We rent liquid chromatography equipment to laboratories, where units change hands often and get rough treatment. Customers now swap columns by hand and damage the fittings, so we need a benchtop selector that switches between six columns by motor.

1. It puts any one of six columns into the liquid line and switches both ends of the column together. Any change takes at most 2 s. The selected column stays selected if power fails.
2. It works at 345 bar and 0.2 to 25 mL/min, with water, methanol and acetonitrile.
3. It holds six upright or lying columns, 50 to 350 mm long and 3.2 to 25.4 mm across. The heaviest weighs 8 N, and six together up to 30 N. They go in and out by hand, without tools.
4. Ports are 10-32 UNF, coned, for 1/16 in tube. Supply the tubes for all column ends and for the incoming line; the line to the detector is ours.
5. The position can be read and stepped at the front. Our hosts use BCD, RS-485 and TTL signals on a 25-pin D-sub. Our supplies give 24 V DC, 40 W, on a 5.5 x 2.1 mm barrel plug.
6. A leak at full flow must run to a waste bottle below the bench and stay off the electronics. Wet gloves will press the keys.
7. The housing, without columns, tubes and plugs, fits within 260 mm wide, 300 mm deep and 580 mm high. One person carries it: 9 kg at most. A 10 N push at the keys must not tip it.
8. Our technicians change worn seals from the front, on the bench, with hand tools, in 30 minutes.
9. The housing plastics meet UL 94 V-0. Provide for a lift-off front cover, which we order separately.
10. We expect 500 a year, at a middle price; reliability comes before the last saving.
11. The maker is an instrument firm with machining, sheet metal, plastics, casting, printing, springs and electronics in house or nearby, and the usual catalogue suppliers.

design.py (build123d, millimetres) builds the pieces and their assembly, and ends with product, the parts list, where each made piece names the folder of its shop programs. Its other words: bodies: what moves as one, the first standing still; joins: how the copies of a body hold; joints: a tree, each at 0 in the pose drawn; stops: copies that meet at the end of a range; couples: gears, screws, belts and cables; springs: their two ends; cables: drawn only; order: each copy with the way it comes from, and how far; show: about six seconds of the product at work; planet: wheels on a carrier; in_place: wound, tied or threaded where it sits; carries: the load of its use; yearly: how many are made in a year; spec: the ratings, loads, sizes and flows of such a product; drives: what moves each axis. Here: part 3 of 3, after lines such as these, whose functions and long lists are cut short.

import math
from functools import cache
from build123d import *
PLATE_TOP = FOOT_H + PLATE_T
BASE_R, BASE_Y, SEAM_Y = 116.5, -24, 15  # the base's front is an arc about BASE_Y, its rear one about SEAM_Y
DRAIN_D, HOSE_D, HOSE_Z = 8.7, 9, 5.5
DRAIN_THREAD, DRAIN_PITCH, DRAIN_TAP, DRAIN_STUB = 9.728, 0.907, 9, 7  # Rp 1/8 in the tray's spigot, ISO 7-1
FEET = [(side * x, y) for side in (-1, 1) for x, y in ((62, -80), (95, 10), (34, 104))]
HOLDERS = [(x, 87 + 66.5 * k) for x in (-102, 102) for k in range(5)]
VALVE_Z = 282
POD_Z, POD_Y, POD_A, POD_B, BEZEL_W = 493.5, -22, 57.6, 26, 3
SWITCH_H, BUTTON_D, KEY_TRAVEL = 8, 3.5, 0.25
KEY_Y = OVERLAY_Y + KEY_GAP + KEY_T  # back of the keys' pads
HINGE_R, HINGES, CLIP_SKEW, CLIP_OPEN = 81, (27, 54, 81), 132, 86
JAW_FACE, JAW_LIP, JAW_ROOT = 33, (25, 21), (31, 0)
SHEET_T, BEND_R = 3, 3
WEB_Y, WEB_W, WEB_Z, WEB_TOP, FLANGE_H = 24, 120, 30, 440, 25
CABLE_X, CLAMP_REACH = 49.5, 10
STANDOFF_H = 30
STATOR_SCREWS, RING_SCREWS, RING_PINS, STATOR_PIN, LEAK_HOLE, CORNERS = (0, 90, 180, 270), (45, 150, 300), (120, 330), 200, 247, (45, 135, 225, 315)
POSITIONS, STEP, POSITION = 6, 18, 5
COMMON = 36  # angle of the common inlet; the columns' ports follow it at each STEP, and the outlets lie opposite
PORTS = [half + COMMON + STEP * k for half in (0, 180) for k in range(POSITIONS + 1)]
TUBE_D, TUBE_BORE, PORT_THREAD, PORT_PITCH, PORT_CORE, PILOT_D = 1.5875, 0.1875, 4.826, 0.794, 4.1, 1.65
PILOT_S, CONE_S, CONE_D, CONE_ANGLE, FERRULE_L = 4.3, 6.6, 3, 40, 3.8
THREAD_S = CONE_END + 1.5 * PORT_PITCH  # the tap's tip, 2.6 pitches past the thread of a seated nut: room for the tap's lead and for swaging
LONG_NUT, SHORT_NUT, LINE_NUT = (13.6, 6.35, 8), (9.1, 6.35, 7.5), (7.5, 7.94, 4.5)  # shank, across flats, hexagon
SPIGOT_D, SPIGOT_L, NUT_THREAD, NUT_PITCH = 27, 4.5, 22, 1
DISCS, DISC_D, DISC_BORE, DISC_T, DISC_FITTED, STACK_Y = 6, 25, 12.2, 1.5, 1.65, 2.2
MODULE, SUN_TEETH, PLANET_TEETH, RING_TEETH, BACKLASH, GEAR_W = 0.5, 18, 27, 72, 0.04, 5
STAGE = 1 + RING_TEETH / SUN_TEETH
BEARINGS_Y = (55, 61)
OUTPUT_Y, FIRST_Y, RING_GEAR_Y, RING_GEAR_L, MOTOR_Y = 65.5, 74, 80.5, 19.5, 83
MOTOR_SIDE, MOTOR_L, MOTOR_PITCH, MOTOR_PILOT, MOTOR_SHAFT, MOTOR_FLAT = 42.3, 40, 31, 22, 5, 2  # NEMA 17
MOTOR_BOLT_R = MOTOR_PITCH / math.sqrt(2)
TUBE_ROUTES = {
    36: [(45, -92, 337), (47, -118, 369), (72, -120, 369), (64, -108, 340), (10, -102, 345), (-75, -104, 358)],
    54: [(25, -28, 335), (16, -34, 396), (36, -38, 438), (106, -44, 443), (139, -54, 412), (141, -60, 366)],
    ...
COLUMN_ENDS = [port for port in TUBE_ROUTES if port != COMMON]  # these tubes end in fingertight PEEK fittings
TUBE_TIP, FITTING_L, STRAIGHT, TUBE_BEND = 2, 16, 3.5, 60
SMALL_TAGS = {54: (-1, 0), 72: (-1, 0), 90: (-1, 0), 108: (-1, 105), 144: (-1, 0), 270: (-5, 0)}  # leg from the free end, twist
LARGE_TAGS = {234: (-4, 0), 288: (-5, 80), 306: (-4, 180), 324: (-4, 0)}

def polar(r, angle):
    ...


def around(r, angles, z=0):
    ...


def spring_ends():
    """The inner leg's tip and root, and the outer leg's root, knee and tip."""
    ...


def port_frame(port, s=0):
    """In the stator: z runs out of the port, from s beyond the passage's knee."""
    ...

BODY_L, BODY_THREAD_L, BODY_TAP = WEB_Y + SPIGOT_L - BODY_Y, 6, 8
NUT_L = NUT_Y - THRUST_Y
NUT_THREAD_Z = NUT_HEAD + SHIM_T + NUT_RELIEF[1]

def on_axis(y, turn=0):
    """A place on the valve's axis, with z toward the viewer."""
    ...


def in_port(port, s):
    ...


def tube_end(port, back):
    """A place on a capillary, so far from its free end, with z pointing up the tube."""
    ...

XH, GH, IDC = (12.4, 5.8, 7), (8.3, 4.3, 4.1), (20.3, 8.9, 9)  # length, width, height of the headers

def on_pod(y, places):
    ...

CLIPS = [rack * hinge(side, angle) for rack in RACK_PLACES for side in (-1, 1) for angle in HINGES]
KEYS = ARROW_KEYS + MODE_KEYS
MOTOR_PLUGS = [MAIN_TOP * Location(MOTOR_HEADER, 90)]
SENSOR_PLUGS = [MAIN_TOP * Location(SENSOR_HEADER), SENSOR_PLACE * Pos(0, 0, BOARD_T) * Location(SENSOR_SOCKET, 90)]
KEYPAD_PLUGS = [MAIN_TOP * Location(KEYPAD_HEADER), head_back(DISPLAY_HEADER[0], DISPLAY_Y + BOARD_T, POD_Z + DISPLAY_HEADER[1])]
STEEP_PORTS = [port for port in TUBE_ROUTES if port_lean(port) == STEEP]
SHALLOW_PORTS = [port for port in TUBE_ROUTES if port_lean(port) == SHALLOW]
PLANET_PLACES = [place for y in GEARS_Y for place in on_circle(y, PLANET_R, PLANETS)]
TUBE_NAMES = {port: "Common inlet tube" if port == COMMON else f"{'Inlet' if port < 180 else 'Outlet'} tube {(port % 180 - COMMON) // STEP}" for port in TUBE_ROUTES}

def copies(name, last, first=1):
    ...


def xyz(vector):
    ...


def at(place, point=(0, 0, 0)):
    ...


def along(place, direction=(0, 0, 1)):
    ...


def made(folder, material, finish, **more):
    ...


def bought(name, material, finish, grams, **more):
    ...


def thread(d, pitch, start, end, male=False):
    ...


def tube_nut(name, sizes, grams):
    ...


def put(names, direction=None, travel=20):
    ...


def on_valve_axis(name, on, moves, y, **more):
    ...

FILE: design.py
def rack_steps(r):
    """The clips go onto their carrier, and the carrier onto its wall."""
    steps = [put(f"Clip carrier-{r}")]
    for k in range(6 * r, 6 * r - 6, -1):
        place = CLIPS[k - 1]
        steps += [{"group": f"coil {k}", "steps": [put(f"Clip spring-{k}"), put(f"Spring arbor-{k}", ABOVE)]},
                  {"group": f"clip {k}", "steps": [put(f"Clip jaw-{k}"), put(f"@coil {k}", along(place, (*polar(-1, JAW_FACE), 0)))]},
                  put(f"@clip {k}", along(place, (0, 1, 0)), 25), put(f"Clip pin-{k}", ABOVE, 25)]
    return [{"group": f"clips {r}", "steps": steps},
            {"group": f"rack {r}", "steps": [put(f"Rack wall-{r}"), put(f"Rack insert-{r}", FRONT), put(f"@clips {r}", FRONT, 70), put(f"Carrier screw-{r}", FRONT)]}]


def tube_steps(k, port):
    out = along(in_port(port, 0))
    row, nut = (STEEP_PORTS, "Long nut") if port in STEEP_PORTS else (SHALLOW_PORTS, "Short nut")
    return [put(f"Ferrule-{k}", out, 16), put(f"{nut}-{row.index(port) + 1}", out, 16)]


def cable(d, finish, *points):
    return {"d": d, "finish": finish, "through": [["frame", xyz(point), xyz(direction)] for point, direction in points]}


def flow(half, position):
    """From the common inlet to a column, or between that column's return and the common outlet."""
    turn = STEP * (position - POSITION)
    common, column = (at(in_port(half + COMMON + STEP * k, PILOT_S - 1)) for k in (0, position))
    return {"of": "water", "bar": 345, "in": common, "out": column, "open": {"valve": turn}, "shut": {"valve": turn + (STEP if position == 1 else -STEP)}, "bore": 0.38}


FRONT, BACK, ABOVE, BELOW = [0, -1, 0], [0, 1, 0], [0, 0, 1], [0, 0, -1]
CREAM, GREY, BLUE, STEEL, BLACK = "#e4e0cc plastic", "#b9b7ad plastic", "#4f7fd6 plastic", "stainless steel", "black plastic"
HOUSING, STAINLESS = "PC-ABS V0", "stainless steel 303"
SEAL_PLASTIC = "PET"
MOTOR = "NEMA stepper motor 17, 42 x 40, D shaft 5 x 8.5, 0.42 N m, 1.7 A"  # ordered with a short shaft
THRUST, SWITCH, DIGIT = "stainless axial ball bearing for a 12 mm shaft, 26 across, 10 kN", "tactile key switch 6 x 6, 8 high, 1.6 N", "green seven-segment LED display SC56-11GWA, 14.2 mm"
KEY_CAPS = [*copies("Arrow key", 2), "Mode key-1"]
KEY_JOINTS = ["up key", "down key", "mode key"]
CLIP_JOINTS = [f"clip {k}" for k in range(1, len(CLIPS) + 1)]
TAGS = [*zip(copies("Small tag", len(SMALL_TAGS)), SMALL_TAGS), *zip(copies("Large tag", len(LARGE_TAGS)), LARGE_TAGS)]
LEAD_Y = WEB_Y + SHEET_T + 3.2

product = {
    "name": "Six-column selector for liquid chromatography",
    "yearly": 500,
    "pieces": {
        "Base": made("base", "PP V0", CREAM, threads=[thread(DRAIN_THREAD, DRAIN_PITCH, (0, BASE_Y, PLATE_TOP), (0, BASE_Y, PLATE_TOP + DRAIN_TAP))]),  # solvent stands in it
        "Tower panel": made("tower_panel", HOUSING, CREAM),
        "Rear shell": made("rear_shell", HOUSING, CREAM),
        "Base plate": made("base_plate", "mild steel S235", "black paint"),
        "Chassis": made("chassis", "mild steel S235", "zinc steel"),
        "Tube holder": made("tube_holder", "TPE", "#a9a8a2 rubber"),
        "Valve surround": made("valve_surround", "stainless steel 304", STEEL),
        "Keypad overlay": made("keypad_overlay", "PET", "clear", flexible=True),
        "Keypad spacer": made("keypad_spacer", "PET", "#d3d4d0 plastic"),
        "Arrow key": made("arrow_key", "ABS", BLUE),
        "Mode key": made("mode_key", "ABS", BLUE),
        "Display board": made("display_board", "FR4", "green plastic"),
        "Main board": made("main_board", "FR4", "green plastic"),
        "Sensor board": made("sensor_board", "FR4", "green plastic"),
        "Rack wall": made("rack_wall", HOUSING, CREAM),
        "Clip carrier": made("clip_carrier", "PBT V0", GREY),
        "Clip jaw": made("clip_jaw", "PBT V0", GREY),
        "Clip spring": made("clip_spring", "stainless spring steel 301", STEEL),
        "Stator": made("stator", "stainless steel 316", "polished stainless steel",
                       threads=[thread(PORT_THREAD, PORT_PITCH, at(port_frame(port, 20)), at(port_frame(port, THREAD_S))) for port in PORTS]),
        "Face gasket": made("face_gasket", SEAL_PLASTIC, "#b49b6e plastic"),
        "Stator face": made("stator_face", "stainless steel 316", "polished stainless steel"),
        "Rotor seal": made("rotor_seal", SEAL_PLASTIC, "#b49b6e plastic"),
        "Stator ring": made("stator_ring", STAINLESS, STEEL),
        "Gap ring": made("gap_ring", SEAL_PLASTIC, "#b49b6e plastic"),
        "Valve body": made("valve_body", STAINLESS, STEEL, threads=[thread(NUT_THREAD, NUT_PITCH, (0, 0, 0), (0, 0, BODY_THREAD_L))]),
        "Valve shaft": made("valve_shaft", STAINLESS, STEEL),
        "Adjusting nut": made("adjusting_nut", "brass C360", "brass", threads=[thread(NUT_THREAD, NUT_PITCH, (0, 0, NUT_L), (0, 0, NUT_THREAD_Z), True)]),
        "Nut shim": made("nut_shim", "stainless steel 304", STEEL),
        "Coupling ring": made("coupling_ring", "phosphor bronze", "bronze"),
        "Coupling": made("coupling", STAINLESS, STEEL),
        "Position wheel": made("position_wheel", "stainless steel 304", STEEL),
        "Home wheel": made("home_wheel", "stainless steel 304", STEEL),
        "Drive housing": made("drive_housing", "aluminium 6061-T6", "aluminium"),
        "Output carrier": made("output_carrier", "steel C45", "steel"),
        "First carrier": made("first_carrier", "steel C45", "steel"),
        "Sun gear": made("sun_gear", "steel C45", "steel"),
        "Planet gear": made("planet_gear", "phosphor bronze", "bronze"),
        "Ring gear": made("ring_gear", "steel C45", "blackened steel"),
        "Motor plate": made("motor_plate", "aluminium 6061-T6", "aluminium"),
        **{name: made(name.lower().replace(" ", "_"), "stainless steel 316", STEEL, flexible=True) for name in TUBE_NAMES.values()},
        "Base screw": {"bought": "TAPPING 3.5x16"},
        "Foot screw": {"bought": "ISO7045 M5x8"},
        "Chassis screw": {"bought": "ISO4762 M5x8"},
        "Panel insert": {"bought": "INSERT M4x8"},
        "Panel screw": {"bought": "ISO7045 M4x10"},
        "Magnet": {"bought": "MAGNET 10x3"},
        "Display screw": {"bought": "TAPPING 2.2x6.5"},
        "Mode lamp": {"bought": "LED 3", "finish": "#6e6a3c plastic"},
        "Rack screw": {"bought": "TAPPING 2.9x9.5"},
        "Arm screw": {"bought": "TAPPING 2.9x13"},
        "Rack insert": {"bought": "INSERT M2.5x4"},
        "Carrier screw": {"bought": "ISO4762 M2.5x6", "finish": STEEL},
        "Stator screw": {"bought": "ISO4762 M4x16", "finish": STEEL},
        "Thick face pin": {"bought": "ISO2338 3x6", "finish": STEEL},
        "Seal pin": {"bought": "ISO2338 2.5x6", "finish": STEEL},
        "Ring screw": {"bought": "ISO4762 M3x12", "finish": STEEL},
        "Ring pin": {"bought": "ISO2338 3x6", "finish": STEEL},
        "Valve screw": {"bought": "ISO4762 M3x25", "finish": STEEL},
        "Clock pin": {"bought": "ISO2338 3x10", "finish": STEEL},
        "Bearing outer ring": {"bought": "BEARING 688"},
        "Bearing inner ring": {"bought": "BEARING 688"},
        "Cross pin": {"bought": "ISO2338 3x18", "finish": STEEL},
        "Drive pin": {"bought": "ISO2338 3x8", "finish": STEEL},
        "Drive screw": {"bought": "ISO4762 M3x8"},
        "Planet pin": {"bought": "ISO2338 3x8"},
        "Motor screw": {"bought": "ISO4762 M3x30"},
        "Sensor screw": {"bought": "ISO7045 M2x5"},
        "Board screw": {"bought": "ISO7045 M3x6"},
        "Clamp screw": {"bought": "ISO7045 M3x6"},
        "Foot": bought("rubber foot 25 x 12, screw hole M5, 14 kg", "rubber", "black rubber", 6),  # its screw bears on a moulded-in steel washer, drawn as one with it
        "Drain elbow": bought("hose elbow, R 1/8 to 6 mm tail, polypropylene", "PP", "white plastic", 1.7,
                              threads=[thread(DRAIN_THREAD, DRAIN_PITCH, (0, 0, PLATE_TOP - HOSE_Z + DRAIN_STUB), (0, 0, PLATE_TOP - HOSE_Z - 1.5), True)]),
        "Drain hose": bought("solvent-proof polyolefin drain hose 6 x 9", "TPE", "clear", 7, tube=HOSE_D),
        "Hub pin": bought("slotted spring pin ISO 8752 3 x 16, heavy duty, 6.32 kN", "spring steel", "oiled spring steel", 0.528, flexible=True),  # its slot lies in the line of the load
        "Clip pin": bought("hinge pin 2.5 x 20, knurled at one end", STAINLESS, STEEL, 0.75),
        "Spring arbor": bought("nylon spacer 2.6 x 7 x 10", "pa6", "grey plastic", 0.38),
        "Label": bought("self-adhesive domed label 59 x 10", "polyurethane", "#e8e8e4 plastic", 0.7),
        "Key switch": bought(SWITCH, "pa6", BLACK, 0.25),
        "Key switch button": bought(SWITCH, "pa6", "grey plastic", 0.06),
        "Digit": bought(DIGIT, "epoxy", BLACK, 2),
        "Digit segments": bought(DIGIT, "epoxy", "#7ee03a plastic", 0.02),
        "Isolation seal": bought("spring-loaded PTFE shaft seal 20 x 28 x 3", "PTFE", "white plastic", 1.2, flexible=True),
        "Disc spring": bought("disc spring DIN 2093 A 25, loaded to 1.65 high, 2850 N", "spring steel 51CrV4", "blackened steel", 4.4),
        "Thrust shaft washer": bought(THRUST, "stainless steel 420", STEEL, 8.4),  # size 51101
        "Thrust balls": bought(THRUST, "stainless steel 420", STEEL, 5.5),
        "Thrust housing washer": bought(THRUST, "stainless steel 420", STEEL, 8.1),
        "Pilot bush": bought("sintered bronze bush 3 x 6 x 4", "sintered bronze", "bronze", 0.56),
        "Motor caps": bought(MOTOR, "die-cast aluminium", "aluminium", 53, threads=[thread(3, 0.5, p, (*p[:2], -4.5)) for p in around(MOTOR_BOLT_R, CORNERS)]),
        "Motor stator": bought(MOTOR, "laminated steel", "black paint", 170),
        "Motor rotor": bought(MOTOR, "steel", "ground steel", 62),
        "Fork sensor": bought("slotted photo-interrupter EE-SX1103, 2 mm gap, 5 V 14 mA", "PPS", BLACK, 0.1),
        "Standoff": bought("brass spacer M3 with a stud of 6, 30 long", "brass", "brass", 6.7,
                           threads=[thread(3, 0.5, (0, 0, -0.75), (0, 0, -6), True), thread(3, 0.5, (0, 0, STANDOFF_H), (0, 0, STANDOFF_H - 6))]),
        "Signal socket": bought("25-pin D-sub socket, right angle, with jack screws", "PBT and steel", "zinc steel", 14),
        "Power jack": bought("barrel jack 5.5 x 2.1 for a board, 24 V 3 A", "PBT", BLACK, 1.5),
        "Motor header": bought("JST XH header B4B-XH-A, 3 A", "PA66", "white plastic", 0.4),
        "Motor plug": bought("JST XH plug XHP-4, 3 A", "PA66", "white plastic", 0.4),
        "Sensor header": bought("JST GH header BM04B-GHS-TBT, 1 A", "PA9T", "white plastic", 0.2),
        "Sensor plug": bought("JST GH plug GHR-04V-S, 1 A", "PBT", "white plastic", 0.1),
        "Keypad header": bought("IDC connector, shrouded pin header 2 x 5, 2.54 mm, 1 A", "PBT", BLACK, 1.3),
        "Keypad plug": bought("IDC connector, keyed cable plug 2 x 5, 2.54 mm, 1 A", "PBT", "grey plastic", 1.3),
        "Cable clamp": bought("nylon P-clip 4 mm, 10 wide, M3, black", "pa6", BLACK, 0.55, flexible=True),
        "Ferrule": bought("ferrule for 1/16 in tube, 345 bar", "stainless steel 316", STEEL, 0.2),
        "Long nut": tube_nut("long male nut 10-32 for 1/16 in tube, 1/4 in hexagon", LONG_NUT, 3.6),
        "Short nut": tube_nut("male nut 10-32 for 1/16 in tube, 1/4 in hexagon", SHORT_NUT, 2.9),
        "Line fitting": bought("10-32 fitting with captive ferrule for 1/16 in tube, 5/16 in hexagon", "stainless steel 316", STEEL, 3),  # its thread waits for the incoming line; the nut turns behind the swaged ferrule, drawn as one
        "Fingertight fitting": bought("one-piece fingertight fitting 10-32 for 1/16 in tube, 345 bar", "PEEK", "#4a2a5e plastic", 1.2),

        "Small tag": bought("self-adhesive paper flag 16 x 13", "paper", "white paper", 0.05, flexible=True),
        "Large tag": bought("self-adhesive paper flag 17 x 28", "paper", "#e6dfb4 paper", 0.1, flexible=True),
    },
    "bodies": {
        "frame": [],
        "rotor": ["Valve shaft-1", "Rotor seal-1", *copies("Seal pin", 4, 2), *copies("Disc spring", DISCS), "Thrust shaft washer-1", "Thrust balls-1",
                  *copies("Bearing inner ring", 3), "Cross pin-1", "Coupling ring-1", *copies("Drive pin", 2), "Coupling-1", "Hub pin-1", "Position wheel-1", "Home wheel-1",
                  "Output carrier-1", "Pilot bush-1", *copies("Planet pin", 3)],
        "first carrier": ["First carrier-1", "Sun gear-1", *copies("Planet pin", 6, 4)],
        "motor rotor": ["Motor rotor-1", "Sun gear-2"],
        **{f"planet {k}": [f"Planet gear-{k}"] for k in range(1, 7)},
        **{name: [f"Clip jaw-{k}", f"Clip pin-{k}"] for k, name in enumerate(CLIP_JOINTS, 1)},
        **{name: [cap, f"Key switch button-{k}"] for k, (name, cap) in enumerate(zip(KEY_JOINTS, KEY_CAPS), 1)},
    },
    "joins": [
        ["Drain hose-1", "Drain elbow-1", "press"],
        *[[name, "Tower panel-1", "press"] for name in copies("Panel insert", 12)],  # all inserts are knurled and melted in
        *[[name, "Tower panel-1", "glue"] for name in [*copies("Magnet", 4), "Valve surround-1", "Label-1", "Keypad spacer-1"]],
        ["Keypad overlay-1", "Keypad spacer-1", "glue"],
        *[[name, "Tower panel-1", "snap"] for name in copies("Tube holder", len(HOLDERS))],
        *[[cap, f"Key switch button-{k}", "glue"] for k, cap in enumerate(KEY_CAPS, 1)],
        *[[name, "Display board-1", "solder"] for name in [*copies("Key switch", 3), *copies("Mode lamp", 2), "Digit-1", "Keypad header-2"]],
        *[[name, "Main board-1", "solder"] for name in ["Signal socket-1", "Power jack-1", "Motor header-1", "Sensor header-1", "Keypad header-1"]],
        *[[name, "Sensor board-1", "solder"] for name in [*copies("Fork sensor", 2), "Sensor header-2"]],
        # The plugs are keyed and hold by their contacts and latches
        *[[f"{lead} plug-{k}", f"{lead} header-{k}", "press"] for lead, k in (("Motor", 1), ("Sensor", 1), ("Sensor", 2), ("Keypad", 1), ("Keypad", 2))],
        *[[f"Rack insert-{r}", f"Rack wall-{r}", "press"] for r in (1, 2)],
        *[[f"Clip pin-{k}", f"Clip jaw-{k}", "press"] for k in range(1, len(CLIPS) + 1)],
        *[[name, "Stator-1", "press"] for name in ("Seal pin-1", "Thick face pin-1")],
        *[[name, "Stator ring-1", "press"] for name in copies("Ring pin", 3)],
        *[[name, "Valve shaft-1", "press"] for name in [*copies("Seal pin", 4, 2), "Cross pin-1"]],
        *[[name, "Coupling-1", "press"] for name in copies("Drive pin", 2)],
        ["Hub pin-1", "Coupling-1", "press"], ["Hub pin-1", "Output carrier-1", "press"],
        ["Clock pin-1", "Valve body-1", "press"], ["Isolation seal-1", "Valve body-1", "press"], ["Bearing outer ring-1", "Adjusting nut-1", "press"],
        *[[name, "Drive housing-1", "press"] for name in copies("Bearing outer ring", 3, 2)],
        *[[name, "Output carrier-1", "press"] for name in [*copies("Bearing inner ring", 3, 2), "Pilot bush-1", *copies("Planet pin", 3)]],
        *[[name, "First carrier-1", "press"] for name in copies("Planet pin", 6, 4)],
        ["Sun gear-1", "First carrier-1", "glue"], ["Sun gear-2", "Motor rotor-1", "glue"], ["Position wheel-1", "Coupling-1", "glue"], ["Home wheel-1", "Coupling-1", "glue"],
        *[[f"Ferrule-{k}", f"{TUBE_NAMES[port]}-1", "crimp"] for k, port in enumerate(TUBE_ROUTES, 1)],
        ["Line fitting-1", f"{TUBE_NAMES[COMMON]}-1", "crimp"],
        *[[f"Fingertight fitting-{k}", f"{TUBE_NAMES[port]}-1", "press"] for k, port in enumerate(COLUMN_ENDS, 1)],  # each only clings to its tube until it is screwed into a column
        *[[tag, f"{TUBE_NAMES[port]}-1", "glue"] for tag, port in TAGS],
    ],
    "joints": [
        on_valve_axis("valve", "frame", "rotor", BEARINGS_Y[0], range=[STEP * (1 - POSITION), STEP * (POSITIONS - POSITION)]),
        on_valve_axis("first carrier", "frame", "first carrier", OUTPUT_Y - 2),
        on_valve_axis("motor rotor", "frame", "motor rotor", MOTOR_Y + 4),
        *[{"name": f"planet {k}", "type": "hinge", "on": "rotor" if k <= 3 else "first carrier", "moves": f"planet {k}", "at": at(place, (0, 0, GEAR_W / 2)), "axis": FRONT}
          for k, place in enumerate(PLANET_PLACES, 1)],
        *[{"name": name, "type": "hinge", "on": "frame", "moves": name, "at": at(place), "axis": along(place), "range": [0, CLIP_OPEN]} for name, place in zip(CLIP_JOINTS, CLIPS)],
        *[{"name": name, "type": "slide", "on": "frame", "moves": name, "at": at(place), "axis": BACK, "range": [0, KEY_TRAVEL]}
          for name, place in zip(KEY_JOINTS, on_pod(KEY_Y, KEYS))],
    ],
    "stops": [{"joint": name, "at": end, "between": [f"Clip jaw-{k}", f"Clip carrier-{(k + 5) // 6}"]} for k, name in enumerate(CLIP_JOINTS, 1) for end in (0, CLIP_OPEN)],
    "couples": [
        {"follows": "first carrier", "drive": "valve", "ratio": STAGE, "between": ["Sun gear-1", "Planet gear-1"], "planet": True},
        {"follows": "motor rotor", "drive": "first carrier", "ratio": STAGE, "between": ["Sun gear-2", "Planet gear-4"], "planet": True},
        *[{"follows": f"planet {k}", "drive": "valve" if k <= 3 else "first carrier", "ratio": -RING_TEETH / PLANET_TEETH,
           "between": [f"Planet gear-{k}", "Ring gear-1"], "planet": True} for k in range(1, 7)],
    ],
    "springs": [{"copy": f"Clip spring-{k}", "from": ["frame", at(place, spring_ends()[0])], "to": [name, at(place, spring_ends()[-1])]}
                for k, (name, place) in enumerate(zip(CLIP_JOINTS, CLIPS), 1)],
    # 0.42 N m holding and 0.21 N m at 375 rpm, times 25, times 0.8 for the greased gears.
    "drives": [{"joint": "valve", "by": ["Motor stator-1", "Motor rotor-1"], "rated": 4.2, "peak": 8.4, "speed": 90, "brake": False}],
    # Rails: 24 V 1.7 A from the external supply through the power jack, a 1.25 A fuse and a polarity diode; 5 V 0.5 A from the main board's step-down converter.
    # Motor: 24 V chopper on the main board, 1.7 A a phase while it moves, by the four-core motor lead (3 A plug). No brake: seal friction and gearing hold the position.
    # Position and home sensors: 5 V, two inputs of the controller, by the four-core sensor lead. The steps from a notch's edge to full flow are taught once and stored.
    # Their lamps take 14 mA each, at which the weakest fork passes 0.35 mA; its 47k pull-up needs 0.075 mA for a low, and the controller's own pull-ups stay off.
    # Keys, lamps and digit: 5 V, a shift register and three inputs, by the ten-core keypad lead.
    # Ground reaches the chassis, and so the valve, through the main board's screws, and the host through the signal socket's shell.
    # Remote control: four BCD inputs, six TTL outputs and RS-485 on the signal socket. There is no stop button or fan; pulling the plug stops it.
    "cables": [
        cable(3.5, "black rubber", (at(on_axis(MOTOR_Y), (0, -MOTOR_SIDE / 2 - 2.5, 5 - MOTOR_L)), BELOW), (at(MOTOR_PLUGS[0], (0, 0, XH[2] + 3)), BELOW)),
        cable(4, "grey rubber", (at(SENSOR_PLUGS[1], (0, 0, GH[2] + 3)), ABOVE), ((-28, 42, VALVE_Z + 44), (-1, 0, 0)), ((-CABLE_X + 2, 40, VALVE_Z + 20), BELOW),
              ((-CABLE_X, LEAD_Y, 200), BELOW), ((-CABLE_X, LEAD_Y, 160), BELOW), (at(SENSOR_PLUGS[0], (0, 0, GH[2] + 3)), BELOW)),
        cable(4, "grey rubber", (at(KEYPAD_PLUGS[1], (0, 0, IDC[2] + 3)), BACK), ((42, 34, POD_Z - 33), BELOW), ((CABLE_X, LEAD_Y, 400), BELOW),
              ((CABLE_X, LEAD_Y, 160), BELOW), (at(KEYPAD_PLUGS[0], (0, 0, IDC[2] + 3)), BELOW)),
    ],
    "order": [
        {"group": "shaft", "steps": [
            put("Valve shaft-1"), put(copies("Seal pin", 4, 2), FRONT), *[put(name, BACK, 45) for name in copies("Disc spring", DISCS)[::-1]],
            put(["Thrust shaft washer-1", "Thrust balls-1", "Thrust housing washer-1"], BACK, 35)]},
        {"group": "nut", "steps": [put("Adjusting nut-1"), put(["Bearing outer ring-1", "Bearing inner ring-1"], FRONT), put("Nut shim-1", FRONT)]},
        {"group": "ring", "steps": [put("Stator ring-1"), put(copies("Ring pin", 2), BACK), put("Ring pin-3", FRONT)]},
        {"group": "head", "steps": [put("Stator-1"), put(["Seal pin-1", "Thick face pin-1"], BACK), put("Face gasket-1", BACK), put("Stator face-1", BACK)]},
        {"group": "valve", "steps": [
            put("Valve body-1"), put("Clock pin-1", BACK), put("@shaft", FRONT, 55), put("Isolation seal-1", FRONT), put("@nut", BACK, 30),
            put("Coupling ring-1", BACK), put("Cross pin-1", ABOVE, 30)]},
        {"group": "encoder", "steps": [put("Coupling-1"), put(copies("Drive pin", 2), FRONT), put("Position wheel-1", FRONT), put("Home wheel-1", BACK)]},
        {"group": "output stage", "steps": [put("Output carrier-1"), put("Pilot bush-1", BACK), put(copies("Planet pin", 3), BACK)]},
        {"group": "first stage", "steps": [put("First carrier-1"), put("Sun gear-1", FRONT), put(copies("Planet pin", 6, 4), BACK)]},
        {"group": "motor", "steps": [put(["Motor caps-1", "Motor stator-1", "Motor rotor-1"]), put("Sun gear-2", FRONT), put("Motor plate-1", FRONT)]},
        {"group": "sensors", "steps": [put("Sensor board-1"), put(copies("Fork sensor", 2), BELOW), put("Sensor header-2", ABOVE)]},
        {"group": "drive", "steps": [
            # Through the empty front seat, a hollow anvil backs the rear bearing's inner ring while the output stage is pressed in.
            put("Drive housing-1"), put(["Bearing outer ring-3", "Bearing inner ring-3"], BACK), put("@output stage", BACK, 35),
            # The front bearing follows under a sleeve that bears on both its rings, with housing and carrier on a stepped anvil.
            put(["Bearing outer ring-2", "Bearing inner ring-2"], FRONT, 35), put("@encoder", FRONT, 30), put("Hub pin-1", ABOVE, 30), put("Ring gear-1", BACK, 25),
            put(copies("Planet gear", 3), BACK), put("@first stage", BACK, 25), put(copies("Planet gear", 6, 4), BACK), put("@motor", BACK),
            put(copies("Motor screw", 4), FRONT, 65), put("@sensors", ABOVE, 30), put(copies("Sensor screw", 2), ABOVE)]},
        *rack_steps(1), *rack_steps(2),
        {"group": "display", "steps": [
            put("Display board-1"), *[put([f"Key switch-{k}", f"Key switch button-{k}"], FRONT) for k in (1, 2, 3)], put(copies("Mode lamp", 2), FRONT),
            put(["Digit-1", "Digit segments-1"], FRONT), put(KEY_CAPS, FRONT), put("Keypad header-2", BACK)]},
        {"group": "panel", "steps": [
            put("Tower panel-1"), put(copies("Panel insert", 12), BACK), put(copies("Magnet", 4), BACK), put(copies("Tube holder", len(HOLDERS)), FRONT),
            put(["Valve surround-1", "Label-1", "Keypad spacer-1"], FRONT), put("Keypad overlay-1", FRONT), put("@display", BACK, 45), put(copies("Display screw", 3), BACK, 35),
            put("@rack 1", FRONT), put("@rack 2", FRONT), put(copies("Rack screw", 8), BACK, 35), put(copies("Arm screw", 4), BACK, 35)]},
        {"group": "tower", "steps": [
            put("Chassis-1"), put("@valve", FRONT, 30), put(copies("Valve screw", 4), FRONT, 40), put("Rotor seal-1", FRONT), put("Gap ring-1", FRONT),
            put("@ring", FRONT), put(copies("Ring screw", 3), FRONT), put("@head", FRONT), put(copies("Stator screw", 4), FRONT, 30),
            put(copies("Cable clamp", 3), BACK, 30), put(copies("Clamp screw", 3), BACK, 30), put("@panel", FRONT, 70), put(copies("Panel screw", 6), BACK, 35),
            put("@drive", BACK, 30), put(copies("Drive screw", 4), BACK, 100)]},
        {"group": "controller", "steps": [put("Main board-1"), put(["Signal socket-1", "Power jack-1", "Motor header-1", "Sensor header-1", "Keypad header-1"], ABOVE)]},
        put("Base plate-1"), put(copies("Foot", len(FEET)), BELOW), put(copies("Foot screw", len(FEET)), BELOW), put("Base-1", ABOVE, 30), put(copies("Base screw", 4), BELOW, 30),
        put("Drain elbow-1", BELOW, 30), put("Drain hose-1", BACK),
        put("@tower", ABOVE, 50), put(copies("Chassis screw", 4), ABOVE, 40), put(copies("Standoff", 4), ABOVE, 40), put("@controller", ABOVE),
        put(copies("Board screw", 4), ABOVE), put(["Motor plug-1", "Sensor plug-1", "Sensor plug-2", "Keypad plug-1"], ABOVE), put("Keypad plug-2", BACK),
        put("Rear shell-1", BACK, 120), put(copies("Panel screw", 12, 7), BACK, 90),
        # Nuts and ferrules are started loose. Each springy capillary is led behind its rack wall and bottomed in its port; only then is its nut tightened
        *[step for k, port in enumerate(TUBE_ROUTES, 1) for step in tube_steps(k, port)],
        *[{"put": [f"{name}-1"], "in_place": "threaded"} for name in TUBE_NAMES.values()],
        *[put(name, along(tube_end(port, 0), BELOW), FITTING_L + TUBE_TIP + 0.5)
          for name, port in [("Line fitting-1", COMMON), *zip(copies("Fingertight fitting", len(COLUMN_ENDS)), COLUMN_ENDS)]],
        *[{"put": [tag], "in_place": "wound"} for tag, _ in TAGS],  # folded round its tube and stuck to itself
    ],
    "show": [
        *[{"move": {name: angle for name in CLIP_JOINTS}, "seconds": 0.8} for angle in (60, 0)],
        {"move": {"up key": KEY_TRAVEL}, "seconds": 0.2}, {"move": {"up key": 0, "valve": STEP}, "seconds": 0.6},
        {"move": {"down key": KEY_TRAVEL}, "seconds": 0.2}, {"move": {"down key": 0, "valve": STEP * (1 - POSITION)}, "seconds": 1.5},
        {"move": {"mode key": KEY_TRAVEL}, "seconds": 0.2}, {"move": {"mode key": 0, "valve": 0}, "seconds": 1.4},
    ],
    "carries": [{"on": copies("Clip carrier", 2), "newtons": 30}],  # six filled columns
    "spec": {
        "grams": 7300,
        "volts": 24, "watts": 40, "mates": [["Motor plate-1", "NEMA 17"]],
        "loads": [{"joint": "valve", "newton_metres": 2.8}],  # the rotor seal's friction, 0.25 x 2850 N x 3.7 mm, with shaft seal and bearings
        "flows": [flow(half, position) for half in (0, 180) for position in (1, POSITION, POSITIONS)],
    },
}
